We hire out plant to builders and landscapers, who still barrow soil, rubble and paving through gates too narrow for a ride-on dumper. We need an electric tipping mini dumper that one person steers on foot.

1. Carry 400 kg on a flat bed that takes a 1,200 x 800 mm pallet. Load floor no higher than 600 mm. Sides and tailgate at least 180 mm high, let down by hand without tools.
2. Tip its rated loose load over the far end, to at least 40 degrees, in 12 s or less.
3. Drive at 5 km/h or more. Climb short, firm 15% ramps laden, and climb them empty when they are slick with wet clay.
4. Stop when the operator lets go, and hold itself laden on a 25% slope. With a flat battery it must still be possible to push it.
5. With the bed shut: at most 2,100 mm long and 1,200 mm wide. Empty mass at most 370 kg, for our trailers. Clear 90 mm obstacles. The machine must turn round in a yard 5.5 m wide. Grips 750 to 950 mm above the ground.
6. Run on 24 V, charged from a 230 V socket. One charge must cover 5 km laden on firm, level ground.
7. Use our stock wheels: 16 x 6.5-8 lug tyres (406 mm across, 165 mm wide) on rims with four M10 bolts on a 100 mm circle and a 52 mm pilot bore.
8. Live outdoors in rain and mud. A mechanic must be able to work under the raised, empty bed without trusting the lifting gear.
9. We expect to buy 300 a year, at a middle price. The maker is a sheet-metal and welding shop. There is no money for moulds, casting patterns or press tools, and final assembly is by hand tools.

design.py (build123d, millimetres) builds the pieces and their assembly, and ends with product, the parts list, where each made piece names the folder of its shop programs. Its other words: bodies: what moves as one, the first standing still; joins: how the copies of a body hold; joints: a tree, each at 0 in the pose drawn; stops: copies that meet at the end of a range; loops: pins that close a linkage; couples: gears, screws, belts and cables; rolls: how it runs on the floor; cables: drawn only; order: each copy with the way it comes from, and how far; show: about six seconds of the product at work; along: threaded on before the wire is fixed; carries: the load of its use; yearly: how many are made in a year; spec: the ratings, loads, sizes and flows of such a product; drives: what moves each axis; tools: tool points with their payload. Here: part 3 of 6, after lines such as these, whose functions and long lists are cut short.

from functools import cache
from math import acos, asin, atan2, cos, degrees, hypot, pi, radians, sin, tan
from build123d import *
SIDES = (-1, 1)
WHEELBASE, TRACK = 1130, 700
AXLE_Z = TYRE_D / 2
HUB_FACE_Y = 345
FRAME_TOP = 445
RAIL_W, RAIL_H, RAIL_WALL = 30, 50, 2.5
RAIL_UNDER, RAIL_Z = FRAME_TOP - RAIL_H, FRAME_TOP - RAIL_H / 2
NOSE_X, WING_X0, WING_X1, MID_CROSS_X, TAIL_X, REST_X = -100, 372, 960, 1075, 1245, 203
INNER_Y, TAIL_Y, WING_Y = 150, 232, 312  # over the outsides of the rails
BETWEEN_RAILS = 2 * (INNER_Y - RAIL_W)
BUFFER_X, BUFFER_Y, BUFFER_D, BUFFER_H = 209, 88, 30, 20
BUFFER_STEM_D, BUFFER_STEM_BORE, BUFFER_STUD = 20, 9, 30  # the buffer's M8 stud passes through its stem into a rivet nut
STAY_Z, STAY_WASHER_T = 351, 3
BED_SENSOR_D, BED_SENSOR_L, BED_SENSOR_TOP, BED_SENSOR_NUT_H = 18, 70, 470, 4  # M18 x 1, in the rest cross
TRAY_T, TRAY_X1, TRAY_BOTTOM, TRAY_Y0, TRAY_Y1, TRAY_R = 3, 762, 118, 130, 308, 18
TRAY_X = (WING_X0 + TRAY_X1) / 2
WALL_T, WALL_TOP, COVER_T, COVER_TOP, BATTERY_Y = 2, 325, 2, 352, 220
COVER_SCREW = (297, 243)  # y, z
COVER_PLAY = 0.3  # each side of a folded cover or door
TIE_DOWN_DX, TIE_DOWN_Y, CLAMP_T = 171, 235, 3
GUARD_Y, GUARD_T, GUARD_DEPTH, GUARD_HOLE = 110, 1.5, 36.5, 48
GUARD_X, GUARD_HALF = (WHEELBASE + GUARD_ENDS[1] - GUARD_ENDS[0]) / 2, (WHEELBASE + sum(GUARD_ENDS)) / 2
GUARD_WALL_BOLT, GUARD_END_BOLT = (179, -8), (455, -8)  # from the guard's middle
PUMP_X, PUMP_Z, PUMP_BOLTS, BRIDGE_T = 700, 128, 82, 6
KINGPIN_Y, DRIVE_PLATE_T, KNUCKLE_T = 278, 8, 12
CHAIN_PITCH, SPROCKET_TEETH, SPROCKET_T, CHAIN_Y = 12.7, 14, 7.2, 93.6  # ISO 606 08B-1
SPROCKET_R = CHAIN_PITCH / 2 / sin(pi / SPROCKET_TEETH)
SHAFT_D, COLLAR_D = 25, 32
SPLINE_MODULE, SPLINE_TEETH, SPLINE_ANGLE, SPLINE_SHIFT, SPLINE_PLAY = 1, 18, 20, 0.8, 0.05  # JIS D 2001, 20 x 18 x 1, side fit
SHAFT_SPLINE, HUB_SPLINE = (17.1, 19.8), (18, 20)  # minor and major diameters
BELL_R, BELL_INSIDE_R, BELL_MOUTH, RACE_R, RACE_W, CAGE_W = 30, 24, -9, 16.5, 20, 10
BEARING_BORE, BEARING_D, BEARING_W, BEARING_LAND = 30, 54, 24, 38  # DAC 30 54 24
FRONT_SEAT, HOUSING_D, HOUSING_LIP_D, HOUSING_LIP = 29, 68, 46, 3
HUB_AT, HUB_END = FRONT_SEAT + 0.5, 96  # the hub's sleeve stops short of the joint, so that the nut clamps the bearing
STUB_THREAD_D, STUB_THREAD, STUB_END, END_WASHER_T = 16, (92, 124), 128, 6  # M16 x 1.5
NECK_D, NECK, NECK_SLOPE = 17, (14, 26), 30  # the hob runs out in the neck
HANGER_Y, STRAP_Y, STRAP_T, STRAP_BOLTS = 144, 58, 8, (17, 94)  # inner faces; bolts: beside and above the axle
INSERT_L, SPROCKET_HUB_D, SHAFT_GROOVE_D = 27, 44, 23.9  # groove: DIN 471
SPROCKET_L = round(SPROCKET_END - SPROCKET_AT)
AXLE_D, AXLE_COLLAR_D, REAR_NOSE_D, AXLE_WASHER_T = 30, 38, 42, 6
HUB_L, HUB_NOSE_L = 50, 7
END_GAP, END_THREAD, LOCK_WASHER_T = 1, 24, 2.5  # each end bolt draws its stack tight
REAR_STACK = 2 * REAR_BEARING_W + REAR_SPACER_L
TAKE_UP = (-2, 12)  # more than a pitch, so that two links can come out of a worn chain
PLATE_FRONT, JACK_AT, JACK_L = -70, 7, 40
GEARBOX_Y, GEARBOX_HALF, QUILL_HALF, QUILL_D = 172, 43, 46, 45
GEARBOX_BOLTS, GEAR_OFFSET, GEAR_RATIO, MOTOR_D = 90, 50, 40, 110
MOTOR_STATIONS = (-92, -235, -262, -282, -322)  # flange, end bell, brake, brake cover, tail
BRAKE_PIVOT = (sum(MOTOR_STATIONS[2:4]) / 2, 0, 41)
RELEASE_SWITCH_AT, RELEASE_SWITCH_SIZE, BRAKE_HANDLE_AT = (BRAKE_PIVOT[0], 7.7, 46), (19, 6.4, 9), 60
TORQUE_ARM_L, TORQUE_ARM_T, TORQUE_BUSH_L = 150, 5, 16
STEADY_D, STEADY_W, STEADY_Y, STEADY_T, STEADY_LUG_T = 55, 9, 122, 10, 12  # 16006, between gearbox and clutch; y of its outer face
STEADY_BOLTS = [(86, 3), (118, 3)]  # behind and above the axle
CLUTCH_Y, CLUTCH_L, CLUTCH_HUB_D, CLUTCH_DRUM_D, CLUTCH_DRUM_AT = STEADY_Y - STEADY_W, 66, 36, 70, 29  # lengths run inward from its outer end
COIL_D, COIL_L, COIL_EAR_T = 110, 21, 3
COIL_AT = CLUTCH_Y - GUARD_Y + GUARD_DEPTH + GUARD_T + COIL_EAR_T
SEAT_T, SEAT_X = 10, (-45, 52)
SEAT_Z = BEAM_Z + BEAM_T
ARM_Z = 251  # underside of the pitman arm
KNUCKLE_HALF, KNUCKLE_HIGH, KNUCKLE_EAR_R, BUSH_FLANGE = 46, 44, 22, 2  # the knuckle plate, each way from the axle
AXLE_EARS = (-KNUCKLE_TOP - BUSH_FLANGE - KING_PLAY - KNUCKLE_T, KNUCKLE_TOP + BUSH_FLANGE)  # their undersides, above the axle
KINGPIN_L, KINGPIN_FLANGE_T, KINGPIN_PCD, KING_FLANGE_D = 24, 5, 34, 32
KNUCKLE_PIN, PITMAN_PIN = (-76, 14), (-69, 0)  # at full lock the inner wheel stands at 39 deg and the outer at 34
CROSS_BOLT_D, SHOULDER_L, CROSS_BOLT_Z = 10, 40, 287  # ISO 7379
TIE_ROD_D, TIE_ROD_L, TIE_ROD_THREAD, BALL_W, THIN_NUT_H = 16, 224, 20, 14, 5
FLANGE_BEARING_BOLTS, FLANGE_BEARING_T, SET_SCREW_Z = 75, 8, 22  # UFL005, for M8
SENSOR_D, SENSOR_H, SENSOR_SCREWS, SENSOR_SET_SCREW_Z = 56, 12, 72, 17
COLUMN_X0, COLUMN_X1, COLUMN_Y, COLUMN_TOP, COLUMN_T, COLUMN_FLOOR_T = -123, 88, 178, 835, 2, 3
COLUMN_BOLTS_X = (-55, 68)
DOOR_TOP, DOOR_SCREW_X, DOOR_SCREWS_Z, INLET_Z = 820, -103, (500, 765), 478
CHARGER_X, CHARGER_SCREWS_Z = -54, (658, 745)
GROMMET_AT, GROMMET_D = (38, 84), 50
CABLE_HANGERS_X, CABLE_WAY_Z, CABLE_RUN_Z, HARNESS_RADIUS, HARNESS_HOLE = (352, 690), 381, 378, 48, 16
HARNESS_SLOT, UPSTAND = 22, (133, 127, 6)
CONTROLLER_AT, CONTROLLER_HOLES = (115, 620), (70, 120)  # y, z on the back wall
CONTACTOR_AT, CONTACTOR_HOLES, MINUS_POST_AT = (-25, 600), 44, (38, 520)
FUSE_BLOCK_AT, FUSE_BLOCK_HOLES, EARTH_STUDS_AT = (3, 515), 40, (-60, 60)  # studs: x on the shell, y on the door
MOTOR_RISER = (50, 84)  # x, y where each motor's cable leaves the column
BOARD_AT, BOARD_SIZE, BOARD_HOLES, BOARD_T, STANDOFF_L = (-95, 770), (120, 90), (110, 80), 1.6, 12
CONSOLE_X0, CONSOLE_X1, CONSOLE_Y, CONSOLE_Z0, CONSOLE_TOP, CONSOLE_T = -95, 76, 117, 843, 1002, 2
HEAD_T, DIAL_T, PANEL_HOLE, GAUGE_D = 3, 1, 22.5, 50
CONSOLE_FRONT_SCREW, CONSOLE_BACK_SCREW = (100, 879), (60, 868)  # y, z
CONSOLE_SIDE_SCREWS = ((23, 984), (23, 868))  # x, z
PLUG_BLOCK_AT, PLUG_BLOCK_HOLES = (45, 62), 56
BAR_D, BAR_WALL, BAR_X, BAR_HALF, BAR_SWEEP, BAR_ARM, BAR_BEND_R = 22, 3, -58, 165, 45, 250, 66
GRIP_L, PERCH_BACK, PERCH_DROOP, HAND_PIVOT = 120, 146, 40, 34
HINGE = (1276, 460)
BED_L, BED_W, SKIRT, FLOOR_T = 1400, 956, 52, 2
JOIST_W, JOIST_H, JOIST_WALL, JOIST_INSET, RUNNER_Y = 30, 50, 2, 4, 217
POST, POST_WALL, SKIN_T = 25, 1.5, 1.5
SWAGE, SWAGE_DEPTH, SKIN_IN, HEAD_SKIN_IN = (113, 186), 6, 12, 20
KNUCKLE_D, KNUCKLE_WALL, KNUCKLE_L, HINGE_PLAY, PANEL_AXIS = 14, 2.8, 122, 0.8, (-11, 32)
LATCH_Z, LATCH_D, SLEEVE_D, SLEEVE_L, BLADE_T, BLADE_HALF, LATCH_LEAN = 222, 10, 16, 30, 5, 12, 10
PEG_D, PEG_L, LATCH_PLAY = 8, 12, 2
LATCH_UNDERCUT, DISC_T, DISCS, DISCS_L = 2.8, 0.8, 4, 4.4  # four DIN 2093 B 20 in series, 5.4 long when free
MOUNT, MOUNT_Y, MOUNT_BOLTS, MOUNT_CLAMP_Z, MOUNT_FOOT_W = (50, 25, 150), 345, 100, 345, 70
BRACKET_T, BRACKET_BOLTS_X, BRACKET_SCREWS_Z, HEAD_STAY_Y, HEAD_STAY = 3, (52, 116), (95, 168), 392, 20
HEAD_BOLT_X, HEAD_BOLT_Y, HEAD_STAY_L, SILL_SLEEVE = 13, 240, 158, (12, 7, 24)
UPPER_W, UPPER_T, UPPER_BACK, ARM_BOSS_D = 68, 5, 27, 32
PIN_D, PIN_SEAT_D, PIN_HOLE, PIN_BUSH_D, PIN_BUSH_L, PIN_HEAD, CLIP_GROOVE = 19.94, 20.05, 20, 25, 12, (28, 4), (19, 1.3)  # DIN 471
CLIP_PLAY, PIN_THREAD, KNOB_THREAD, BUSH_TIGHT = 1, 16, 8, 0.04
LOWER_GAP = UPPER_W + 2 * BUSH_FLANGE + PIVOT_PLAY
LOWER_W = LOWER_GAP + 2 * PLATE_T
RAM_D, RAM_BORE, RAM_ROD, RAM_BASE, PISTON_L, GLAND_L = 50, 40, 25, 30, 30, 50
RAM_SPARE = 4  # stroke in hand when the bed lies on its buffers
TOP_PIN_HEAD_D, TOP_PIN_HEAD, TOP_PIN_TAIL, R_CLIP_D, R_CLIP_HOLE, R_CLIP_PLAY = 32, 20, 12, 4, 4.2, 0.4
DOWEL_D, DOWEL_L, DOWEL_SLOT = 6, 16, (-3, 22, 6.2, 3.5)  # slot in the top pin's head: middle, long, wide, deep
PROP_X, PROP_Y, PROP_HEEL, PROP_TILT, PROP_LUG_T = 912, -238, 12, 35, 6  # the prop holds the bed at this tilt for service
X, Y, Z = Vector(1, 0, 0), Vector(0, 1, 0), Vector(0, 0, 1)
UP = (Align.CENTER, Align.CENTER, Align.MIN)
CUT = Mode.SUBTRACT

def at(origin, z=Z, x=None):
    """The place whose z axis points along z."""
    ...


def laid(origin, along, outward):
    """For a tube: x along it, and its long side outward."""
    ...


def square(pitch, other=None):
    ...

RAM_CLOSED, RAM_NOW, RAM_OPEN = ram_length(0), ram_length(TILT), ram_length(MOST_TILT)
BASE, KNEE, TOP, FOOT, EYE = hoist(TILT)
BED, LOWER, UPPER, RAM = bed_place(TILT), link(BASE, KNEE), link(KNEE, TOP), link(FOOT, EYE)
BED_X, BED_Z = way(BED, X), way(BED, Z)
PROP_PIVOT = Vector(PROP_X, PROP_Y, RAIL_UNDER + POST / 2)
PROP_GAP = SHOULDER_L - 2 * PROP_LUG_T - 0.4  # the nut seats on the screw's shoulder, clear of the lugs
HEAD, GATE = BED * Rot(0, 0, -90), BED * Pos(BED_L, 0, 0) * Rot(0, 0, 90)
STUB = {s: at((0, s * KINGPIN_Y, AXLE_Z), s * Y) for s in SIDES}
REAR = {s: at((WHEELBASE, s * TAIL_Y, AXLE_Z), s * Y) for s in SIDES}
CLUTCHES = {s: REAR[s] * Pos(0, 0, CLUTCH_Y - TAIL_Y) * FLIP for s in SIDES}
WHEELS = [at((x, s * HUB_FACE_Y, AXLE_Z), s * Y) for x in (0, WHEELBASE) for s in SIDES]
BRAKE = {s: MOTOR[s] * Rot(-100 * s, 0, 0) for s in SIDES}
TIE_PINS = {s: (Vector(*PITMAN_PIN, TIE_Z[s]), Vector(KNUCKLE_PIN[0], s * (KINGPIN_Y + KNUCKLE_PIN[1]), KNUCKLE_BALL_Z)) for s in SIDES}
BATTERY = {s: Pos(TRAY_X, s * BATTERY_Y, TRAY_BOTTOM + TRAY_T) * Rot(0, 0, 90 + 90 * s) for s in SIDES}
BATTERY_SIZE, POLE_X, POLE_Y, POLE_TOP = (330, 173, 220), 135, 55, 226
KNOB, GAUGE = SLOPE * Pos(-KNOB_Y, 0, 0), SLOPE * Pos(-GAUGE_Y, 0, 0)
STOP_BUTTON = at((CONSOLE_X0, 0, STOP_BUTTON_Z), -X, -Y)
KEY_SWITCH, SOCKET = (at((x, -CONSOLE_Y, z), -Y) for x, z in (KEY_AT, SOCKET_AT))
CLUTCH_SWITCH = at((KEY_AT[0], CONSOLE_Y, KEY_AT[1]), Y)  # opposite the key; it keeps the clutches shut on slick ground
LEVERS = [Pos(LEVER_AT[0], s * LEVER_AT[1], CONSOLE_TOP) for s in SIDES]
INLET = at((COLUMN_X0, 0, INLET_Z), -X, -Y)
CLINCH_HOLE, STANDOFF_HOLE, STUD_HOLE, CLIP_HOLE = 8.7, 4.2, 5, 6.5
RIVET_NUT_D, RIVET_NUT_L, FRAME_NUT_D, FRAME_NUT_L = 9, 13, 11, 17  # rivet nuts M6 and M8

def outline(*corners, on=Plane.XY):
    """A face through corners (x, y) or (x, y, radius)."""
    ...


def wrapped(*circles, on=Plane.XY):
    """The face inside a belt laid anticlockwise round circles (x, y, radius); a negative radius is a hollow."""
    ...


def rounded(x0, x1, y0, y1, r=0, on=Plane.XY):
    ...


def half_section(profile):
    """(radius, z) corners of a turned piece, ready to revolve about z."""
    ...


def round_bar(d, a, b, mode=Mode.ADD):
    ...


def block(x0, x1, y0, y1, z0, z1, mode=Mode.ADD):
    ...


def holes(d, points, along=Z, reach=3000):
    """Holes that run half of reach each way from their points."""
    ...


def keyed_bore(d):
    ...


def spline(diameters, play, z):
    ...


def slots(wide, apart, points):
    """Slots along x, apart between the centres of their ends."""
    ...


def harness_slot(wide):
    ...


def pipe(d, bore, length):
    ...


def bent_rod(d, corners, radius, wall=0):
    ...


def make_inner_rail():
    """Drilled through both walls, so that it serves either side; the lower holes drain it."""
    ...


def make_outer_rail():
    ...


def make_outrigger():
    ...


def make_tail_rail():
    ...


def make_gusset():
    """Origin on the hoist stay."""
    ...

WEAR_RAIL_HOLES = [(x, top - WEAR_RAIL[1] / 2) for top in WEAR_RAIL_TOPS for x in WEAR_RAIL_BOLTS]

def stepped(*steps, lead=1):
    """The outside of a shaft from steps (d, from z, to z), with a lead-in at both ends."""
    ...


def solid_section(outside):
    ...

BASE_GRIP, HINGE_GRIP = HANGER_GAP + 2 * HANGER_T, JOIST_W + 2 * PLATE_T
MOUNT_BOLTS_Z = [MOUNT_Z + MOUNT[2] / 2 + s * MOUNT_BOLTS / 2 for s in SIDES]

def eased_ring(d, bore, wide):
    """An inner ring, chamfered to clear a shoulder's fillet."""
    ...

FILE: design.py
def make_joint_bell():
    """The joint's outer race, with its splined and threaded stub. The six balls, their tracks and the greased rubber boot are left out."""
    r, neck, land, splined = STUB_THREAD_D / 2, NECK_D / 2, BEARING_LAND / 2, FRONT_SEAT + 4
    with BuildPart() as p:
        with BuildSketch(Plane.XZ):
            Circle(BELL_R)
            add(outline((0, 0), (land, 0), (land, FRONT_SEAT), (neck, FRONT_SEAT), (neck, STUB_THREAD[0]), (r, STUB_THREAD[0]), (r, STUB_THREAD[1]), (r - 4, STUB_END), (0, STUB_END)))
            Circle(BELL_INSIDE_R, mode=CUT)
            add(rounded(0, BELL_R + 1, BELL_MOUTH, STUB_END), mode=Mode.INTERSECT)
        revolve(axis=Axis.Z)
        extrude(spline(SHAFT_SPLINE, -SPLINE_PLAY, splined), STUB_THREAD[0] - splined)
    return p.part


def make_joint_cage():
    with BuildPart() as p:
        Sphere(BELL_INSIDE_R - 0.1)
        Sphere(RACE_R + 0.1, mode=CUT)
        Box(2 * BELL_R, 2 * BELL_R, CAGE_W, mode=Mode.INTERSECT)
    return p.part


def make_joint_race():
    with BuildPart() as p:
        Sphere(RACE_R)
        Box(2 * BELL_R, 2 * BELL_R, RACE_W, mode=Mode.INTERSECT)
        extrude(spline(HUB_SPLINE, 0, 0), RACE_W, both=True, mode=CUT)
    return p.part


def sprocket_teeth(z):
    with BuildSketch(Plane.XY.offset(z)) as face:
        Circle(SPROCKET_R + 2.5)
        with PolarLocations(SPROCKET_R, SPROCKET_TEETH):
            Circle(4.3, mode=CUT)
    return face.sketch


def make_sprocket():
    """The teeth lie at the far end of its hub."""
    with BuildPart() as p:
        Cylinder(SPROCKET_HUB_D / 2, SPROCKET_L, align=UP)
        extrude(sprocket_teeth(SPROCKET_L - SPROCKET_T), SPROCKET_T)
        keyed_bore(SHAFT_D)
    return p.part


# Springs keep the clutch shut until its coil is fed. So the motor's brake holds the front wheel too, and no more than 60 N m reach chain, joint and steering.
CLUTCH_DISCS, COIL_RACE = (62, CLUTCH_DRUM_AT + 2, COIL_AT - 2), (46, COIL_AT + 5, COIL_AT + COIL_L - 5)  # d, from, to
COIL_EAR = Vector(GUARD_X + GUARD_END_BOLT[0] - WHEELBASE, 0, GUARD_END_BOLT[1])


def inner_race(d, z0, z1, play=0, mode=Mode.ADD):
    round_bar(d + play, (0, 0, z0 - play / 2), (0, 0, z1 + play / 2), mode)


def make_clutch_hub():
    """With the springs and the inner discs."""
    with BuildPart() as p:
        Cylinder(CLUTCH_HUB_D / 2, CLUTCH_L, align=UP)
        for race in (CLUTCH_DISCS, COIL_RACE):
            inner_race(*race)
        keyed_bore(SHAFT_D)
    return p.part


def make_clutch_drum():
    """With the outer discs and the rear sprocket."""
    with BuildPart() as p:
        round_bar(SPROCKET_HUB_D, (0, 0, 6), (0, 0, CLUTCH_DRUM_AT))
        round_bar(CLUTCH_DRUM_D, (0, 0, CLUTCH_DRUM_AT), (0, 0, COIL_AT - 0.3))
        extrude(sprocket_teeth(CLUTCH_Y - CHAIN_Y - SPROCKET_T / 2), SPROCKET_T)
        inner_race(*CLUTCH_DISCS, 0.1, CUT)
        holes(CLUTCH_HUB_D + 0.1, [(0, 0)])
    return p.part


def make_clutch_coil():
    """Rides on the hub; its ear keeps it from turning, and is slotted for the chain's take-up."""
    ear, under = COIL_EAR.length, Plane.XY.offset(COIL_AT - COIL_EAR_T)
    with BuildPart() as p:
        extrude(wrapped((0, 0, COIL_D / 2 - 5), (ear + TAKE_UP[1], 0, 11), on=under), COIL_EAR_T)
        holes(CLUTCH_DRUM_D + 4, [(0, 0)])
        extrude(under * slots(9, TAKE_UP[1] - TAKE_UP[0], [(ear + sum(TAKE_UP) / 2, 0)]), COIL_EAR_T, mode=CUT)
        round_bar(COIL_D, (0, 0, COIL_AT), (0, 0, COIL_AT + COIL_L))
        inner_race(*COIL_RACE, 0.1, CUT)
        holes(CLUTCH_HUB_D + 0.1, [(0, 0)])
    return p.part


def make_chain():
    """The room that the link plates take, without rollers and pins."""
    run = lambda out: wrapped((0, 0, SPROCKET_R + out), (WHEELBASE, 0, SPROCKET_R + out))
    with BuildPart() as p:
        extrude(run(6), 8, both=True)
        extrude(run(-6), 8, both=True, mode=CUT)
        extrude(run(2.5), SPROCKET_T / 2 + 0.3, both=True, mode=CUT)
    return p.part


GEARBOX_BOSSES = square(GEARBOX_BOLTS)


def make_gearbox_case():
    """Origin in the middle of its hollow shaft; it takes the torque arm on either side."""
    inlet = lambda x: (x, 0, GEAR_OFFSET)
    with BuildPart() as p:
        extrude(rounded(-60, 60, -60, GEAR_OFFSET + 34, 14, Plane.XZ), 38, both=True)
        round_bar(62, (0, -42, 0), (0, 42, 0))
        round_bar(66, inlet(0), inlet(-80))
        round_bar(MOTOR_D + 2, inlet(-80), inlet(MOTOR_STATIONS[0]))
        for x, z in GEARBOX_BOSSES:
            round_bar(18, (x, -GEARBOX_HALF, z), (x, GEARBOX_HALF, z))
            for s in SIDES:
                round_bar(8, (x, s * GEARBOX_HALF, z), (x, s * (GEARBOX_HALF - 16), z), CUT)
        round_bar(104, (0, -18, 0), (0, 18, 0), CUT)
        round_bar(30, inlet(0), inlet(-70), CUT)
        round_bar(17.1, inlet(0), inlet(-100), CUT)
        holes(QUILL_D + 0.1, [(0, 0, 0)], Y)
    return p.part


def make_gear_wheel():
    """Hypoid wheel on the hollow output shaft. Its teeth and the helical stage before it are left out."""
    with BuildPart() as p:
        add(Pos(0, 0, -QUILL_HALF) * eased_ring(QUILL_D, AXLE_D, 2 * QUILL_HALF))
        Cylinder(30, 35.6)
        round_bar(100, (0, 0, 11), (0, 0, 17))
        keyed_bore(AXLE_D)
    return p.part


def make_gear_pinion():
    with BuildPart() as p:
        round_bar(17, (MOTOR_STATIONS[0], 0, 0), (-30, 0, 0))
        round_bar(21, (-40, 0, 0), (-10, 0, 0))
    return p.part


def make_torque_arm():
    """With the rubber bush in its eye. Origin on the axle, in the middle of its plate."""
    low, high = (-GEARBOX_BOLTS / 2, GEARBOX_BOLTS / 2)
    with BuildPart() as p:
        extrude(wrapped((low, low, 12), (high, low, 12), (high, high, 12), (0, TORQUE_ARM_L, 16), (low, high, 12)), TORQUE_ARM_T / 2, both=True)
        with Locations((0, TORQUE_ARM_L, 0)):
            Cylinder(15, TORQUE_BUSH_L - 2)
            Cylinder(9, TORQUE_BUSH_L)
        holes(QUILL_D + 5, [(0, 0)])
        holes(9, GEARBOX_BOSSES)
        holes(10.2, [(0, TORQUE_ARM_L)])
    return p.part


def make_motor_stator():
    """Steel shell with its magnets."""
    flange, bell = MOTOR_STATIONS[:2]
    with BuildPart() as p:
        round_bar(MOTOR_D, (flange, 0, 0), (bell, 0, 0))
        round_bar(MOTOR_D - 8, (flange - 10, 0, 0), (bell, 0, 0), CUT)
        round_bar(MOTOR_D - 7, (flange - 25, 0, 0), (bell + 15, 0, 0))
        round_bar(80, (flange - 10, 0, 0), (bell, 0, 0), CUT)
        holes(17.1, [(0, 0, 0)], X)
    return p.part


def make_motor_rotor():
    """Shaft, armature and commutator."""
    flange, bell, brake, cover, _ = MOTOR_STATIONS
    with BuildPart() as p:
        round_bar(17, (flange, 0, 0), (cover - 14, 0, 0))
        round_bar(79, (flange - 25, 0, 0), (bell + 15, 0, 0))
        round_bar(60, (flange - 12, 0, 0), (bell + 2, 0, 0))
        round_bar(40, (bell + 2, 0, 0), (brake + 8.2, 0, 0))
    return p.part


def make_motor_end_bell():
    """Holds the brushes and the rear bearing; the leads enter from above."""
    _, bell, brake = MOTOR_STATIONS[:3]
    middle = (bell + brake) / 2
    with BuildPart() as p:
        round_bar(MOTOR_D, (bell, 0, 0), (brake, 0, 0))
        round_bar(20, (middle, 0, 0), (middle, 0, MOTOR_D / 2 + 10))
        for s in SIDES:
            round_bar(20, (middle, 0, 0), (middle, s * 42, 42))
        round_bar(70, (bell, 0, 0), (brake + 8, 0, 0), CUT)
        holes(17.1, [(0, 0, 0)], X)
    return p.part


def make_brake_magnet():
    """Coil, springs and pressure plate, with a fork for the hand release and a pad for its switch."""
    brake, cover = MOTOR_STATIONS[2:4]
    x, _, z = BRAKE_PIVOT
    with BuildPart() as p:
        round_bar(92, (brake, 0, 0), (cover, 0, 0))
        block(brake, cover, -12, 12, 0, RELEASE_SWITCH_AT[2])
        block(x - 8, x + 8, -4.1, 4.1, z - 7, z + 7, CUT)
        holes(4, [BRAKE_PIVOT], Y, 16)
        holes(24, [(0, 0, 0)], X)
    return p.part


def make_brake_disc():
    cover = MOTOR_STATIONS[3]
    with BuildPart() as p:
        round_bar(74, (cover - 0.3, 0, 0), (cover - 8, 0, 0))
        holes(17, [(0, 0, 0)], X)
    return p.part


def make_brake_cover():
    cover, tail = MOTOR_STATIONS[3:]
    long = cover - tail
    with BuildPart() as p:
        revolve(half_section([(41, 0), (48, 0), (48, 14), (46, 16), (46, long - 6, 5), (30, long - 4), (28, long), (0, long), (0, long - 8), (41, long - 10)]), Axis.Z)
    return p.part


def make_brake_lever():
    """Hand release, which latches: the gearing runs backward, so the machine can then be pushed."""
    x, _, z = BRAKE_PIVOT
    with BuildPart() as p:
        block(x - 4, x + 4, -4, 4, z - 4, 68)
        round_bar(3.9, (x, -7.9, z), (x, 7.9, z))
        extrude(rounded(x - 6, x + 56, -7, 7, 5, Plane.XY.offset(BRAKE_HANDLE_AT)), 9)
    return p.part


def make_release_switch():
    """Sealed; the hand release holds its plunger in, and so keeps it closed, only while it lies right down."""
    with BuildPart() as p:
        Box(*RELEASE_SWITCH_SIZE, align=UP)
        block(5, 8, -2.5, 2.5, 0, BRAKE_HANDLE_AT - RELEASE_SWITCH_AT[2])
    return p.part


def make_rod_end():
    """Male M10 rod end, its shank along x."""
    with BuildPart() as p:
        Cylinder(14, 10.5)
        round_bar(10, (10, 0, 0), (48, 0, 0))
        Sphere(9.6, mode=CUT)
    return p.part


def make_rod_end_ball():
    with BuildPart() as p:
        Sphere(9.55)
        Box(30, 30, BALL_W, mode=Mode.INTERSECT)
        holes(10.1, [(0, 0)])
    return p.part


def make_flange_bearing():
    half = FLANGE_BEARING_BOLTS / 2
    with BuildPart() as p:
        extrude(wrapped((0, -half, 10), (0, 0, 30), (0, half, 10), (0, 0, 30)), FLANGE_BEARING_T)
        Cylinder(27, 16, align=UP)
        holes(33, [(0, 0)])
        round_bar(41.2, (0, 0, 3), (0, 0, 13), CUT)
        holes(10, [(0, s * half) for s in SIDES])
    return p.part


def make_bearing_insert():
    """A set screw in its collar locks it on the shaft."""
    with BuildPart() as p:
        revolve(half_section([(SHAFT_D / 2, 2), (16, 2), (16, 3.1), (20.5, 3.1), (20.5, 12.9), (16, 12.9), (16, 17), (18, 17), (18, INSERT_L), (SHAFT_D / 2, INSERT_L)]), Axis.Z)
        round_bar(6, (0, 0, SET_SCREW_Z), (20, 0, SET_SCREW_Z), CUT)
    return p.part


def bush(bore, d, length, flange_d):
    """Flanged bronze bush; the flange's seat lies on z = 0 and the sleeve points to -z."""
    d += BUSH_TIGHT
    with BuildPart() as p:
        revolve(half_section([(bore / 2, BUSH_FLANGE - length), (d / 2 - 0.5, BUSH_FLANGE - length), (d / 2, BUSH_FLANGE + 1 - length), (d / 2, 0), (flange_d / 2, 0), (flange_d / 2, BUSH_FLANGE), (bore / 2, BUSH_FLANGE)]), Axis.Z)
    return p.part


def make_kingpin_bush():
    return bush(PIN_HOLE, PIN_BUSH_D, PIN_BUSH_L, KING_FLANGE_D)


def make_pivot_bush():
    return bush(PIN_HOLE, PIN_BUSH_D, PIN_BUSH_L, 30)


def shaft_clip(groove_d, back):
    """back: the width of its ring opposite the gap."""
    r = groove_d / 2
    with BuildPart() as p:
        with BuildSketch():
            with Locations((0.6, 0)):
                Circle(r + back - 0.6)
            with Locations((-r - 2, 0)):
                RectangleRounded(5, 11, 2)
            Circle(r, mode=CUT)
            Rectangle(groove_d, 2, align=(Align.MAX, Align.CENTER), mode=CUT)
        extrude(amount=1.2)
    return p.part


def make_circlip():
    return shaft_clip(CLIP_GROOVE[0], 3.1)


def make_sprocket_clip():
    return shaft_clip(SHAFT_GROOVE_D, 3)


def make_r_clip():
    """Origin on the pin's axis; the straight leg passes the pin, and the waved one springs over it."""
    crest = (PIN_D + R_CLIP_D) / 2 / cos(pi / 4)
    return bent_rod(R_CLIP_D, [(20, 0, 0), (-42, 0, 0), (-42, 18, 0), (-24.5, 18, 0), (-11.5, crest - 11.5, 0), (0, crest, 0), (11.5, crest - 11.5, 0), (19, 13, 0)], 4)


# ---------------------------------------------------------------- bought: hydraulics

RAM_STROKE = RAM_OPEN - RAM_CLOSED
RAM_VALVE, RAM_PORTS = (45, 105, -52), [(75, s * 13, -64) for s in SIDES]  # valve block: from x, to x, its underside


def make_ram_barrel():
    """Origin on the foot pin. The valve block under its base has both G1/4 ports, and a pipe runs from it to the rod side."""
    gland = RAM_BASE + RAM_SPARE + PISTON_L + RAM_STROKE
    x0, x1, under = RAM_VALVE
    pipe_at = Vector(0, 1, -1).normalized() * (RAM_D / 2 + 5)
    with BuildPart() as p:
        round_bar(RAM_D, (16, 0, 0), (gland + GLAND_L, 0, 0))
        round_bar(RAM_D + 4, (gland + GLAND_L - 22, 0, 0), (gland + GLAND_L, 0, 0))
        round_bar(36, (0, 0.5 - LOWER_GAP / 2, 0), (0, LOWER_GAP / 2 - 0.5, 0))
        block(x0, x1, -28, 28, under, -14)
        for x, y, z in RAM_PORTS:
            round_bar(19, (x, y, under), (x, y, z))
        round_bar(8, pipe_at + X * x1, pipe_at + X * gland)
        round_bar(14, X * gland, pipe_at * 1.2 + X * gland)
        round_bar(RAM_BORE, (RAM_BASE, 0, 0), (gland, 0, 0), CUT)
        round_bar(RAM_ROD + 0.1, (gland, 0, 0), (gland + GLAND_L, 0, 0), CUT)
        holes(PIN_HOLE + 0.05, [(0, 0, 0)], Y)
    return p.part


def make_ram_rod():
    """Origin on the eye."""
    tail, half = RAM_BASE + RAM_SPARE - RAM_CLOSED, UPPER_W / 2 - UPPER_T - 0.5
    with BuildPart() as p:
        round_bar(RAM_ROD, (tail, 0, 0), (0, 0, 0))
        round_bar(RAM_BORE - 0.1, (tail, 0, 0), (tail + PISTON_L, 0, 0))
        round_bar(30, (0, -half, 0), (0, half, 0))
        holes(PIN_HOLE + 0.05, [(0, 0, 0)], Y)
    return p.part


PUMP = Pos(PUMP_X, 0, PUMP_Z)
PUMP_AXIS, PUMP_COIL, PUMP_STUD, PUMP_EARTH = 52, (0, 26, 148), (-80, -14, 138), (-150, 0, 104)
PUMP_EARS, PUMP_PORTS = [(s * 43, PUMP_AXIS + s * 43) for s in SIDES], [(-47, 41, 13), (-47, -41, 91)]


def make_pump_block():
    """Gear pump, reversing valve, and a relief valve for each way; origin in the middle of its foot."""
    with BuildPart() as p:
        block(-35, 35, -PUMP_AXIS, PUMP_AXIS, 0, 2 * PUMP_AXIS)
        round_bar(32, (*PUMP_COIL[:2], 100), PUMP_COIL)
        round_bar(22, (0, -26, 100), (0, -26, 128))
        for port in PUMP_PORTS:
            round_bar(19, (-30, *port[1:]), port)
        for s in SIDES:
            round_bar(10, (0, s * PUMP_BOLTS / 2, 0), (0, s * PUMP_BOLTS / 2, 18), CUT)
            for y, z in PUMP_EARS:
                round_bar(6, (s * 35, y, z), (s * 21, y, z), CUT)
    return p.part

def pump_flange(s):
    """Two ears by which motor or tank is screwed to the block."""
    (y0, z0), (y1, z1) = PUMP_EARS
    extrude(wrapped((y0, z0, 8), (0, PUMP_AXIS, 43), (y1, z1, 8), (0, PUMP_AXIS, 43), on=Plane.YZ.offset(s * 35)), 6, dir=s * X)
    holes(6.6, [(s * 38, y, z) for y, z in PUMP_EARS], X, 8)


def make_pump_motor():
    """With its start solenoid on top."""
    with BuildPart() as p:
        round_bar(84, (-35, 0, PUMP_AXIS), (-185, 0, PUMP_AXIS))
        fillet(p.edges().sort_by(Axis.X)[0], 8)
        pump_flange(-1)
        round_bar(38, (-55, 0, 110), (-115, 0, 110))
        for s in SIDES:
            round_bar(8, (PUMP_STUD[0], s * 14, 112), (PUMP_STUD[0], s * 14, PUMP_STUD[2]))
        round_bar(8, (PUMP_EARTH[0], 0, 90), PUMP_EARTH)
    return p.part


def make_oil_tank():
    with BuildPart() as p:
        round_bar(100, (35, 0, PUMP_AXIS + 1), (265, 0, PUMP_AXIS + 1))
        fillet(p.edges().sort_by(Axis.X)[-1], 14)
        pump_flange(1)
        round_bar(34, (210, 0, 90), (210, 0, 124))
        round_bar(94, (38, 0, PUMP_AXIS + 1), (250, 0, PUMP_AXIS + 1), CUT)
    return p.part


def make_buffer():
    with BuildPart() as p:
        revolve(half_section([(0, -BUFFER_STUD), (4, -BUFFER_STUD), (4, 0), (BUFFER_D / 2, 0), (BUFFER_D / 2, BUFFER_H, 3), (0, BUFFER_H)]), Axis.Z)
    return p.part


def make_tube_plug():
    half, inner = HEAD_STAY / 2, HEAD_STAY / 2 - POST_WALL + 0.04
    with BuildPart() as p:
        extrude(rounded(-half, half, -half, half, 2 * POST_WALL), 3)
        extrude(rounded(-inner, inner, -inner, inner, POST_WALL), 6, dir=-Z)
    return p.part


def make_pin_knob():
    with BuildPart() as p:
        revolve(half_section([(0, -13), (4, -13), (4, 0), (10, 0), (15, 6, 4), (15, 22, 8), (0, 22)]), Axis.Z)
    return p.part


# ---------------------------------------------------------------- bought: electrics

def make_battery():
    """Origin in the middle of its bottom; M8 poles along its +y edge."""
    long, wide, high = BATTERY_SIZE
    with BuildPart() as p:
        extrude(rounded(-long / 2, long / 2, -wide / 2, wide / 2, 6), high)
        for s in SIDES:
            round_bar(20, (s * POLE_X, POLE_Y, high), (s * POLE_X, POLE_Y, POLE_TOP))
            round_bar(8, (s * POLE_X, POLE_Y, POLE_TOP - 14), (s * POLE_X, POLE_Y, POLE_TOP), CUT)
    return p.part


def make_main_fuse():
    with BuildPart() as p:
        extrude(rounded(-11, 11, -11, 11, 3), 18)
        round_bar(8, (0, 0, -12), (0, 0, 0))
    return p.part


def wall_unit(wide, high, deep, screws, radius=5):
    """A case that stands on z = 0 with M5 threads in its back."""
    with BuildPart() as p:
        extrude(rounded(-wide / 2, wide / 2, -high / 2, high / 2, radius), deep)
        for x, y in screws:
            round_bar(5, (x, y, 0), (x, y, 10), CUT)
    return p.part


CONTROLLER_SIZE, CONTROLLER_STUDS, CONTACTOR_STUD, CHARGER_SIZE, PLUG_BLOCK = (90, 140, 42), (-35, 0), (44, 34), (66, 190, 58), (36, 72, 22)


def make_motor_controller():
    """B+ and B- studs in its face, the motor and brake socket below, the signal socket above."""
    wide, high, deep = CONTROLLER_SIZE
    with BuildPart() as p:
        add(wall_unit(*CONTROLLER_SIZE, square(*CONTROLLER_HOLES)))
        block(-32, 32, -high / 2 - 12, -high / 2, 12, 40)
        block(-14, 14, high / 2, high / 2 + 10, 14, 30)
        for y in CONTROLLER_STUDS:
            round_bar(10, (0, y, deep), (0, y, deep + 10))
    return p.part


def make_contactor():
    with BuildPart() as p:
        add(wall_unit(58, 60, 48, [(s * CONTACTOR_HOLES / 2, 0) for s in SIDES]))
        for s in SIDES:
            round_bar(10, (0, s * 30, CONTACTOR_STUD[1]), (0, s * CONTACTOR_STUD[0], CONTACTOR_STUD[1]))
        block(12, 26, 30, 38, 6, 18)
    return p.part


def make_minus_post():
    with BuildPart() as p:
        add(wall_unit(30, 30, 26, [(0, 0)], 8))
        round_bar(10, (0, 0, 26), (0, 0, 44))
    return p.part


FUSE_BLOCK_SIZE = (26, 56, 28)


def make_fuse_block():
    return wall_unit(*FUSE_BLOCK_SIZE, [(0, s * FUSE_BLOCK_HOLES / 2) for s in SIDES], 3)


def make_cable_clamp():
    """Origin on the rail's face; its ribbed peg points to -z, and its ring grips a motor cable."""
    reach = BETWEEN_RAILS / 2 - MOTOR_RISER[1]
    with BuildPart() as p:
        revolve(half_section([(0, -6), (CLIP_HOLE / 2 + 0.04, -6), (CLIP_HOLE / 2 + 0.04, 0), (7, 0), (7, 2), (3.5, 4), (3.5, reach), (0, reach)]), Axis.Z)
        round_bar(16, (0, -4, reach), (0, 4, reach))
        holes(11, [(0, 0, reach)], Y)
    return p.part


def make_cable_tie():
    """Round the inner rail and a motor cable. Origin on the middle plane of the machine; x runs outward."""
    corners = [(INNER_Y - 2 * RAIL_WALL, RAIL_UNDER + 2 * RAIL_WALL), (INNER_Y - 2 * RAIL_WALL, FRAME_TOP - 2 * RAIL_WALL), (INNER_Y - RAIL_W + 2 * RAIL_WALL, FRAME_TOP - 2 * RAIL_WALL)]
    loop = lambda out: wrapped(*((*corner, 2 * RAIL_WALL + out) for corner in corners), (MOTOR_RISER[1], CABLE_RUN_Z, 5.5 + out))
    with BuildPart() as p:
        extrude(loop(1.3), 2.4, both=True)
        block(INNER_Y + 1, INNER_Y + 6, RAIL_UNDER + 5, RAIL_UNDER + 13, -4, 4)
        extrude(loop(0), 5, both=True, mode=CUT)
    return p.part


def make_charger():
    half = (CHARGER_SCREWS_Z[1] - CHARGER_SCREWS_Z[0]) / 2
    with BuildPart() as p:
        add(wall_unit(*CHARGER_SIZE, [(0, s * half) for s in SIDES]))
        for x in range(-24, 25, 8):
            block(x - 2, x + 2, -100, 100, CHARGER_SIZE[2] - 8, CHARGER_SIZE[2], CUT)
    return p.part


def make_plug_block():
    return wall_unit(*PLUG_BLOCK, [(0, s * PLUG_BLOCK_HOLES / 2) for s in SIDES], 3)


def make_grommet(hole=GROMMET_D):
    r, t, lip = hole / 2, COLUMN_FLOOR_T, hole / 25
    with BuildPart() as p:
        revolve(half_section([(r - 3, -2), (r + lip, -2), (r + lip, 0), (r, 0), (r, t), (r + 3, t), (r + 3, t + 2), (r - 3, t + 2)]), Axis.Z)
    return p.part


def make_edge_trim():
    """Lines the harness slot."""
    with BuildPart() as p:
        extrude(Pos(0, 0, -2 * COLUMN_T) * harness_slot(HARNESS_SLOT + 6), 3 * COLUMN_T)
        extrude(harness_slot(HARNESS_SLOT + 7), COLUMN_T, dir=-Z, mode=CUT)
        extrude(harness_slot(HARNESS_SLOT), COLUMN_T, dir=-Z)
        extrude(harness_slot(HARNESS_HOLE), 2 * COLUMN_T, both=True, mode=CUT)
    return p.part


def make_bed_sensor():
    """Origin on its face, which finds the bed's front joist when that lies on the buffers."""
    with BuildPart() as p:
        round_bar(BED_SENSOR_D - 2, (0, 0, 0), (0, 0, -10))
        round_bar(BED_SENSOR_D, (0, 0, -10), (0, 0, -BED_SENSOR_L))
    return p.part


def make_sensor_case():
    half = SENSOR_SCREWS / 2
    with BuildPart() as p:
        extrude(wrapped((0, -half, 7), (0, 0, SENSOR_D / 2), (0, half, 7), (0, 0, SENSOR_D / 2)), SENSOR_H)
        holes(33, [(0, 0)])
        round_bar(40.2, (0, 0, 3), (0, 0, SENSOR_H - 3), CUT)
        for s in SIDES:
            round_bar(5, (0, s * half, 0), (0, s * half, 10), CUT)
    return p.part


def make_sensor_ring():
    """Carries the magnet, and turns with the steering shaft."""
    r, top = SHAFT_D / 2, SENSOR_SET_SCREW_Z + 5
    with BuildPart() as p:
        revolve(half_section([(r, 1), (16, 1), (16, 3.1), (20, 3.1), (20, SENSOR_H - 3.1), (16, SENSOR_H - 3.1), (16, SENSOR_H + 0.5), (18, SENSOR_H + 0.5), (18, top), (r + 1, top), (r, top - 1)]), Axis.Z)
        round_bar(6, (0, 0, SENSOR_SET_SCREW_Z), (-20, 0, SENSOR_SET_SCREW_Z), CUT)
    return p.part


BODY_L, BODY_THREAD = 34, 14


def panel_body(*bezel, d=22):
    """A control's body behind the panel, with the terminals at its end, and its bezel from (radius, z) corners."""
    with BuildPart() as p:
        revolve(half_section([(0, -BODY_L), (d / 2 - 2, -BODY_L), (d / 2 - 2, -BODY_THREAD), (d / 2, -BODY_THREAD), (d / 2, 0), *bezel]), Axis.Z)
    return p.part


def make_panel_nut():
    return pipe(29, 22, 6)


def make_gauge():
    return panel_body((29, 0), (29, 4, 1.5), (24, 4), (23, 2), (6, 2), (5, 3), (0, 3), d=GAUGE_D)


def make_gauge_ring():
    return pipe(GAUGE_D + 8, GAUGE_D, 6)


LEVER_PIVOT = 14


def make_lever_base():
    with BuildPart() as p:
        add(panel_body((22, 0), (22, 9, 2), (15, 16), (0, 16)))
        with Locations((0, 0, LEVER_PIVOT)):
            Sphere(13.2, mode=CUT)
        round_bar(27, (0, 0, LEVER_PIVOT - 3), (0, 0, 20), CUT)
    return p.part


def make_lever():
    """Origin at its pivot."""
    with BuildPart() as p:
        Sphere(13.1)
        revolve(half_section([(0, 0), (10, 0), (10, 8), (4, 24, 6), (3.5, 40), (6.5, 94, 3), (0, 94)]), Axis.Z)
    return p.part


def make_speed_pot():
    return panel_body((15, 0), (15, 3), (3, 3), (3, 14), (0, 14))


def make_speed_knob():
    with BuildPart() as p:
        revolve(half_section([(3.05, 3.2), (24, 3.2), (24, 7), (18, 10), (17, 26, 2), (0, 26), (0, 14.2), (3.05, 14.2)]), Axis.Z)
        with Locations((0, 0, 11)), PolarLocations(20, 7):
            Cylinder(4.5, 20, align=UP, mode=CUT)
    return p.part


def make_stop_switch():
    return panel_body((15, 0), (15, 10, 1), (8.1, 10), (8.1, 2), (0, 2))


def make_stop_button():
    with BuildPart() as p:
        revolve(half_section([(0, 6), (8, 6), (8, 16), (20, 16), (20, 26, 5), (0, 28)]), Axis.Z)
    return p.part


def make_key_switch():
    return panel_body((14.5, 0), (14.5, 7, 2), (6.05, 7), (6.05, -6), (0, -6))


def make_ignition_key():
    """With the lock's barrel and a fob."""
    with BuildPart() as p:
        round_bar(12, (0, 0, -5.9), (0, 0, 8))
        extrude(wrapped((0, 20, 12), (-4, 7.5, 0), (4, 7.5, 0), on=Plane.YZ), 3, both=True)
        extrude(wrapped((0, -8, 4), (8, -42, 11), (14, -62, 9), on=Plane.XY.offset(20)), 6)
    return p.part


def make_clutch_knob():
    """Turns in a body like the key switch's."""
    with BuildPart() as p:
        round_bar(12, (0, 0, -5.9), (0, 0, 12))
        block(-4, 4, -12, 12, 8, 20)
    return p.part


def make_socket():
    with BuildPart() as p:
        add(panel_body((16, 0), (16, 5), (13, 6), (13, 14, 2), (0, 14)))
        block(-4, 4, -22, -10, 9, 14)
    return p.part


def make_mains_inlet():
    """With its rain flap."""
    with BuildPart() as p:
        add(panel_body((15, 0), (15, 3), (0, 3)))
        extrude(rounded(-24, 24, -22, 18, 6), 3)
        extrude(outline((12, 3), (8, 12, 3), (-22, 16, 3), (-22, 3), on=Plane.YZ), 20, both=True)
    return p.part


def make_grip():
    """With a palm wing toward +x; it is stretched onto the bar."""
    with BuildPart() as p:
        for z, long, high in ((0, 16, 16), (35, 17, 16), (75, 22, 15.5), (105, 26, 15), (GRIP_L + 5, 23, 14)):
            with BuildSketch(Plane.XY.offset(z)), Locations((long - 16, 0)):
                Ellipse(long + 0.1, high)
        loft()
        round_bar(BAR_D - 0.6, (0, 0, 0), (0, 0, GRIP_L), CUT)
    return p.part


def make_lever_perch():
    """Clamps on the bar and holds the switch."""
    with BuildPart() as p:
        Cylinder(18, 24)
        extrude(wrapped((0, 0, 12), (HAND_PIVOT, 0, 10), on=Plane.XZ), 8, both=True)
        round_bar(12, (-16, 0, 0), (-34, 0, 0))
        block(20, 60, -4.2, 4.2, -20, 20, CUT)
        holes(BAR_D, [(0, 0)])
        holes(6, [(HAND_PIVOT, 0, 0)], Y)
    return p.part


def make_hand_lever():
    """Origin at its pivot."""
    with BuildPart() as p:
        extrude(wrapped((0, 0, 9), (17, 16, 7), (70, 40, -40), (46, 100, 5), (26, 64, 7), on=Plane.XZ), 4, both=True)
        round_bar(5.9, (0, -8, 0), (0, 8, 0))
        with Locations((46, 0, 102)):
            Sphere(8)
    return p.part


# ---------------------------------------------------------------- bought: fasteners

ACROSS_FLATS = {5: 8, 6: 10, 8: 13, 10: 16, 16: 24, 18: 24}
NUT_H = {5: 4.7, 6: 5.2, 8: 6.8, 10: 8.4, 16: 14.8}
WASHER_T, SMALL_WASHER_T = 2, 1.6


def shank(d, length):
    revolve(half_section([(0, 0), (0, -length), (d / 2 - 0.6, -length), (d / 2, 0.6 - length), (d / 2, 0)]), Axis.Z)


def hexagon(d, high):
    flat = ACROSS_FLATS[d] / 2
    with BuildSketch() as face:
        RegularPolygon(flat, 6, major_radius=False)
    extrude(face.sketch, high)


@cache
def make_bolt(d, length):
    """ISO 4017."""
    with BuildPart() as p:
        hexagon(d, {6: 4, 8: 5.3, 10: 6.4}[d])
        shank(d, length)
    return p.part


@cache
def make_screw(standard, d, length):
    """ISO 4762 cap, ISO 7380 button or ISO 7045 pan head."""
    head, high, edge, key = {("ISO4762", 8): (13, 8, 0.7, 6), ("ISO4762", 6): (10, 6, 0.5, 5), ("ISO7380", 8): (14, 4.4, 3.7, 5), ("ISO7380", 5): (9.5, 2.75, 2.3, 3), ("ISO7045", 3): (5.6, 2.4, 1.2, 1.5)}[standard, d]
    with BuildPart() as p:
        revolve(half_section([(0, 0), (head / 2, 0), (head / 2, high, edge), (0, high)]), Axis.Z)
        shank(d, length)
        with BuildSketch(Plane.XY.offset(high)):
            RegularPolygon(key / 2, 6, major_radius=False)
        extrude(amount=-0.55 * high, mode=CUT)
    return p.part


@cache
def make_nut(d, locking=False, high=None):
    """ISO 4032, ISO 10511 or, thin, ISO 4035."""
    with BuildPart() as p:
        hexagon(d, high or NUT_H[d])
        if locking:
            round_bar(0.93 * ACROSS_FLATS[d], (0, 0, 0), (0, 0, NUT_H[d] + 0.3 * d))
        holes(d, [(0, 0)])
    return p.part


def make_clinch_nut():
    with BuildPart() as p:
        Cylinder(5.5, 4, align=UP)
        round_bar(CLINCH_HOLE, (0, 0, -0.9), (0, 0, 0))
        holes(6, [(0, 0)])
    return p.part


def make_end_washer():
    return pipe(40, STUB_THREAD_D + 1, END_WASHER_T)


def make_stay_washer():
    return pipe(34, 11, STAY_WASHER_T)


def make_disc_springs():
    """As fitted, at about 500 N."""
    rise = DISCS_L / DISCS - DISC_T
    with BuildPart() as p:
        for k in range(DISCS):
            inner, outer = (k * (DISC_T + rise) + rise * ((k + odd) % 2) for odd in (0, 1))
            revolve(half_section([(5.1, inner), (6, inner), (9.1, outer), (10, outer), (10, outer + DISC_T), (9.1, outer + DISC_T), (6, inner + DISC_T), (5.1, inner + DISC_T)]), Axis.Z)
    return p.part


def make_carriage_bolt():
    """DIN 603 M10 x 35."""
    with BuildPart() as p:
        revolve(half_section([(0, 0), (12, 0), (12, 1), (6, 5, 8), (0, 5)]), Axis.Z)
        block(-5.3, 5.3, -5.3, 5.3, -4, 0)
        shank(10, 35)
    return p.part


def make_cross_bolt():
    """ISO 7379 shoulder screw, a fit in the reamed boss and shaft."""
    with BuildPart() as p:
        Cylinder(8, 7, align=UP)
        round_bar(CROSS_BOLT_D - 0.03, (0, 0, 0), (0, 0, -SHOULDER_L))
        shank(8, SHOULDER_L + 13)
        with BuildSketch(Plane.XY.offset(7)):
            RegularPolygon(2.5, 6, major_radius=False)
        extrude(amount=-4, mode=CUT)
    return p.part


def make_hex_spacer():
    with BuildPart() as p:
        hexagon(8, GUARD_DEPTH - GUARD_T)
        holes(8, [(0, 0)])
    return p.part


def make_washer():
    return pipe(20, 10.5, WASHER_T)


def make_small_washer():
    return pipe(16, 8.4, SMALL_WASHER_T)


def make_lock_washer():
    """The two wedge discs of a pair, as one ring."""
    return pipe(16.6, 10.7, LOCK_WASHER_T)


def make_dowel():
    with BuildPart() as p:
        revolve(solid_section(stepped((DOWEL_D, 0, DOWEL_L), lead=0.6)), Axis.Z)
    return p.part


def make_earth_stud():
    return pipe(STUD_HOLE, 0, 12)


def make_standoff():
    return pipe(STANDOFF_HOLE, 3, STANDOFF_L)


def make_rivet_nut():
    return pipe(RIVET_NUT_D, 6, RIVET_NUT_L)


def make_frame_nut():
    return pipe(FRAME_NUT_D, 8, FRAME_NUT_L)


def make_stud(d, length):
    """Threaded rod, or an ISO 4026 set screw."""
    with BuildPart() as p:
        shank(d, length)
    return p.part


# ---------------------------------------------------------------- where the copies lie

def panel_rails(panel, length, top):
    return [panel * laid((-length / 2, POST / 2, z), X, out) for z, out in ((SKIRT + POST / 2, -Z), (top - POST / 2, Z))]


def panel_posts(panel, length):
    return [panel * laid((e * (length - POST) / 2, POST / 2, SKIRT), Z, e * X) for e in SIDES]


def on_hinge(panel, x, toward):
    return panel * at((x, *PANEL_AXIS), toward * X)


def on_latch(panel, e, x):
    """On a latch's stem, x from the middle of its panel; the front handles hang a little toward the tail."""
    lean = radians(LATCH_LEAN if panel is HEAD else 0)
    return panel * at((e * x, -SLEEVE_D / 2, LATCH_Z), e * X, Y * sin(lean) - Z * cos(lean))


def across(point, width):
    """The two ends of a pivot of that width, z outward."""
    return [at(point + Y * (s * width / 2), s * Y) for s in SIDES]


def pinned(point, grip, head=-1):
    return at(point + Y * (head * grip / 2), -head * Y)


SLEEVE_END = BED_W / 2 + LATCH_PLAY
HINGES = {s: Vector(HINGE[0], s * RUNNER_Y, HINGE[1]) for s in SIDES}
PINS = [(pinned(BASE, BASE_GRIP), BASE_GRIP), (pinned(KNEE, LOWER_W), LOWER_W), (pinned(FOOT, LOWER_W), LOWER_W), (pinned(EYE, UPPER_W), UPPER_W),
        *((pinned(HINGES[s], HINGE_GRIP, s), HINGE_GRIP) for s in SIDES)]
TOP_PIN = at(TOP + Y * (LOWER_W / 2), -Y, BED_X)
HUBS = [*(STUB[s] * Pos(0, 0, HUB_AT) for s in SIDES), *(REAR[s] * Pos(0, 0, REAR_STACK) for s in SIDES)]
# Both are set true to the joint before their bolts are tightened: the outer pair, then the inner
HANGER_BEARINGS = [at((0, s * y, AXLE_Z), -s * Y, -X) for y in (HANGER_Y, STRAP_Y) for s in SIDES]
KNUCKLE_EARS = [at((0, s * KINGPIN_Y, AXLE_Z + e * KNUCKLE_HIGH), e * Z, e * s * X) for s in SIDES for e in SIDES]
KINGPINS = [at((0, s * KINGPIN_Y, AXLE_Z + z), e * Z, e * s * X) for s in SIDES for e, z in zip(SIDES, (AXLE_EARS[0], AXLE_EARS[1] + KNUCKLE_T))]
COILS = {s: at(CLUTCHES[s].position, -s * Y, COIL_EAR) for s in SIDES}
STEADIES = [REAR[s] * Pos(0, 0, CLUTCH_Y - TAIL_Y) for s in SIDES]
STEADY_WASHERS = [at((WHEELBASE + x, s * (STEADY_Y - STEADY_T), AXLE_Z + z), -s * Y) for s in SIDES for x, z in STEADY_BOLTS]
RELEASE_SWITCHES = {s: BRAKE[s] * Pos(RELEASE_SWITCH_AT[0], -s * RELEASE_SWITCH_AT[1], RELEASE_SWITCH_AT[2]) for s in SIDES}
JACKS = [at((WHEELBASE + PLATE_FRONT, s * (TAIL_Y + JACK_AT), AXLE_Z), -X, s * Y) for s in SIDES]
TORQUE_ARMS = [at((WHEELBASE, s * (GEARBOX_Y - GEARBOX_HALF - TORQUE_ARM_T / 2), AXLE_Z), -s * Y, s * X) for s in SIDES]
TORQUE_EYES = [arm * Pos(0, TORQUE_ARM_L, -TORQUE_BUSH_L / 2) for arm in TORQUE_ARMS]
FRONT_ENDS = [STUB[s] * Pos(0, 0, HUB_END) for s in SIDES]
REAR_ENDS = [*(hub * Pos(0, 0, HUB_L) for hub in HUBS[2:]), *(CLUTCHES[s] * Pos(0, 0, CLUTCH_L) for s in SIDES)]
END_BOLTS = [place * Pos(0, 0, AXLE_WASHER_T) for place in REAR_ENDS]
RIMS = [wheel * Pos(0, 0, TRACK / 2 - HUB_FACE_Y) for wheel in WHEELS]
KNUCKLE_BALLS, PITMAN_BOLT = [Pos(TIE_PINS[s][1]) for s in SIDES], Pos(*PITMAN_PIN, ARM_Z)
SENSOR = Pos(0, 0, FRAME_TOP + COLUMN_FLOOR_T)
FLANGE_BEARINGS = [Pos(0, 0, SEAT_Z + SEAT_T), Pos(0, 0, COLUMN_TOP - COLUMN_T) * Rot(0, 180, 0)]
BEARING_WASHERS = [place * Pos(0, s * FLANGE_BEARING_BOLTS / 2, FLANGE_BEARING_T) for place in FLANGE_BEARINGS + HANGER_BEARINGS for s in SIDES]
BEARING_BOLTS = [place * Pos(0, 0, SMALL_WASHER_T) for place in BEARING_WASHERS]
BED_SENSOR = Pos(REST_X, 0, BED_SENSOR_TOP)
TIE_DOWNS = [(TRAY_X + e * TIE_DOWN_DX, s * TIE_DOWN_Y) for s in SIDES for e in SIDES]
GUARDS = {s: at((GUARD_X, s * GUARD_Y, AXLE_Z), -s * Y, s * X) for s in SIDES}
GUARD_WALL_BOLTS, GUARD_END_BOLTS = ([GUARDS[s] * Pos(e * s * x, y, 0) for s in SIDES for e in SIDES] for x, y in (GUARD_WALL_BOLT, GUARD_END_BOLT))
FRAME_NUTS = [*((x, s * (INNER_Y - RAIL_W / 2)) for s in SIDES for x in COLUMN_BOLTS_X), *((BUFFER_X, s * BUFFER_Y) for s in SIDES)]
GUARD_COVERS = {e: [GUARDS[s] * at((0, 0, GUARD_DEPTH + (1 - e * s) * GUARD_T / 2), e * s * Z, e * s * X) for s in SIDES] for e in SIDES}
RAIL_BOLTS = [GUARDS[s] * Pos(x, y, 0) for s in SIDES for x, y in WEAR_RAIL_HOLES]
PROP_SCREW = across(PROP_PIVOT, PROP_GAP + 2 * PROP_LUG_T)[1]
CABLE_HANGERS = [at((x - s * COLUMN_FLOOR_T / 2, s * GROMMET_AT[1], CABLE_WAY_Z), s * X, s * Y) for s in SIDES for x in CABLE_HANGERS_X]
BATTERY_TOP = TRAY_BOTTOM + TRAY_T + BATTERY_SIZE[2]
POLES = [BATTERY[s] * Pos(e * s * -POLE_X, POLE_Y, POLE_TOP) for s in SIDES for e in SIDES]  # right plus, right minus, left minus, left plus
# M6 screws through two sheets into clinch nuts: (place on the outer face, depth to the nut)
SHEET_SCREWS = [*((at((TRAY_X + e * ((TRAY_X1 - WING_X0) / 2 + COVER_PLAY + COVER_T), s * COVER_SCREW[0], COVER_SCREW[1]), e * X), COVER_T + COVER_PLAY + TRAY_T) for s in SIDES for e in SIDES),
                *((at((DOOR_SCREW_X, s * COLUMN_Y, z), s * Y), 2 * COLUMN_T + COVER_PLAY) for s in SIDES for z in DOOR_SCREWS_Z),
                *((at((x, s * CONSOLE_Y, z), s * Y), 2 * CONSOLE_T + COVER_PLAY) for s in SIDES for x, z in CONSOLE_SIDE_SCREWS),
                *((at((x, s * y, z), e * X), CONSOLE_T + HEAD_T) for e, x, (y, z) in ((-1, CONSOLE_X0, CONSOLE_FRONT_SCREW), (1, CONSOLE_X1, CONSOLE_BACK_SCREW)) for s in SIDES)]
CONTROLS = [*LEVERS, KNOB, STOP_BUTTON, KEY_SWITCH, SOCKET, INLET, CLUTCH_SWITCH]
BRACKET_BOLTS = [BED * at((x, s * (BED_W / 2 + BRACKET_T), SKIRT / 2), s * Y) for s in SIDES for x in BRACKET_BOLTS_X]
RIVET_NUTS = [BED * at((0, y, z), X) for y in ((POST - BED_W) / 2, (BED_W - POST) / 2, HEAD_STAY_Y) for z in BRACKET_SCREWS_Z]
SILL_SCREWS = [BED * Pos(HEAD_BOLT_X, s * HEAD_BOLT_Y, SKIRT) for s in SIDES]
MOUNT_SCREWS = [HEAD * at((e * MOUNT_Y, HEAD_SKIN_IN - MOUNT[1], z), -Y) for e in SIDES for z in MOUNT_BOLTS_Z]
MOUNT_CLAMPS = [HEAD * at((e * MOUNT_Y - MOUNT[0] / 2, HEAD_SKIN_IN - MOUNT[1] / 2, MOUNT_CLAMP_Z), -X) for e in SIDES]

if __name__ == "__main__":
    # each piece that has several copies is built once
    inner_rail, outer_rail, outrigger, tail_rail, gusset = make_inner_rail(), make_outer_rail(), make_outrigger(), make_tail_rail(), make_gusset()
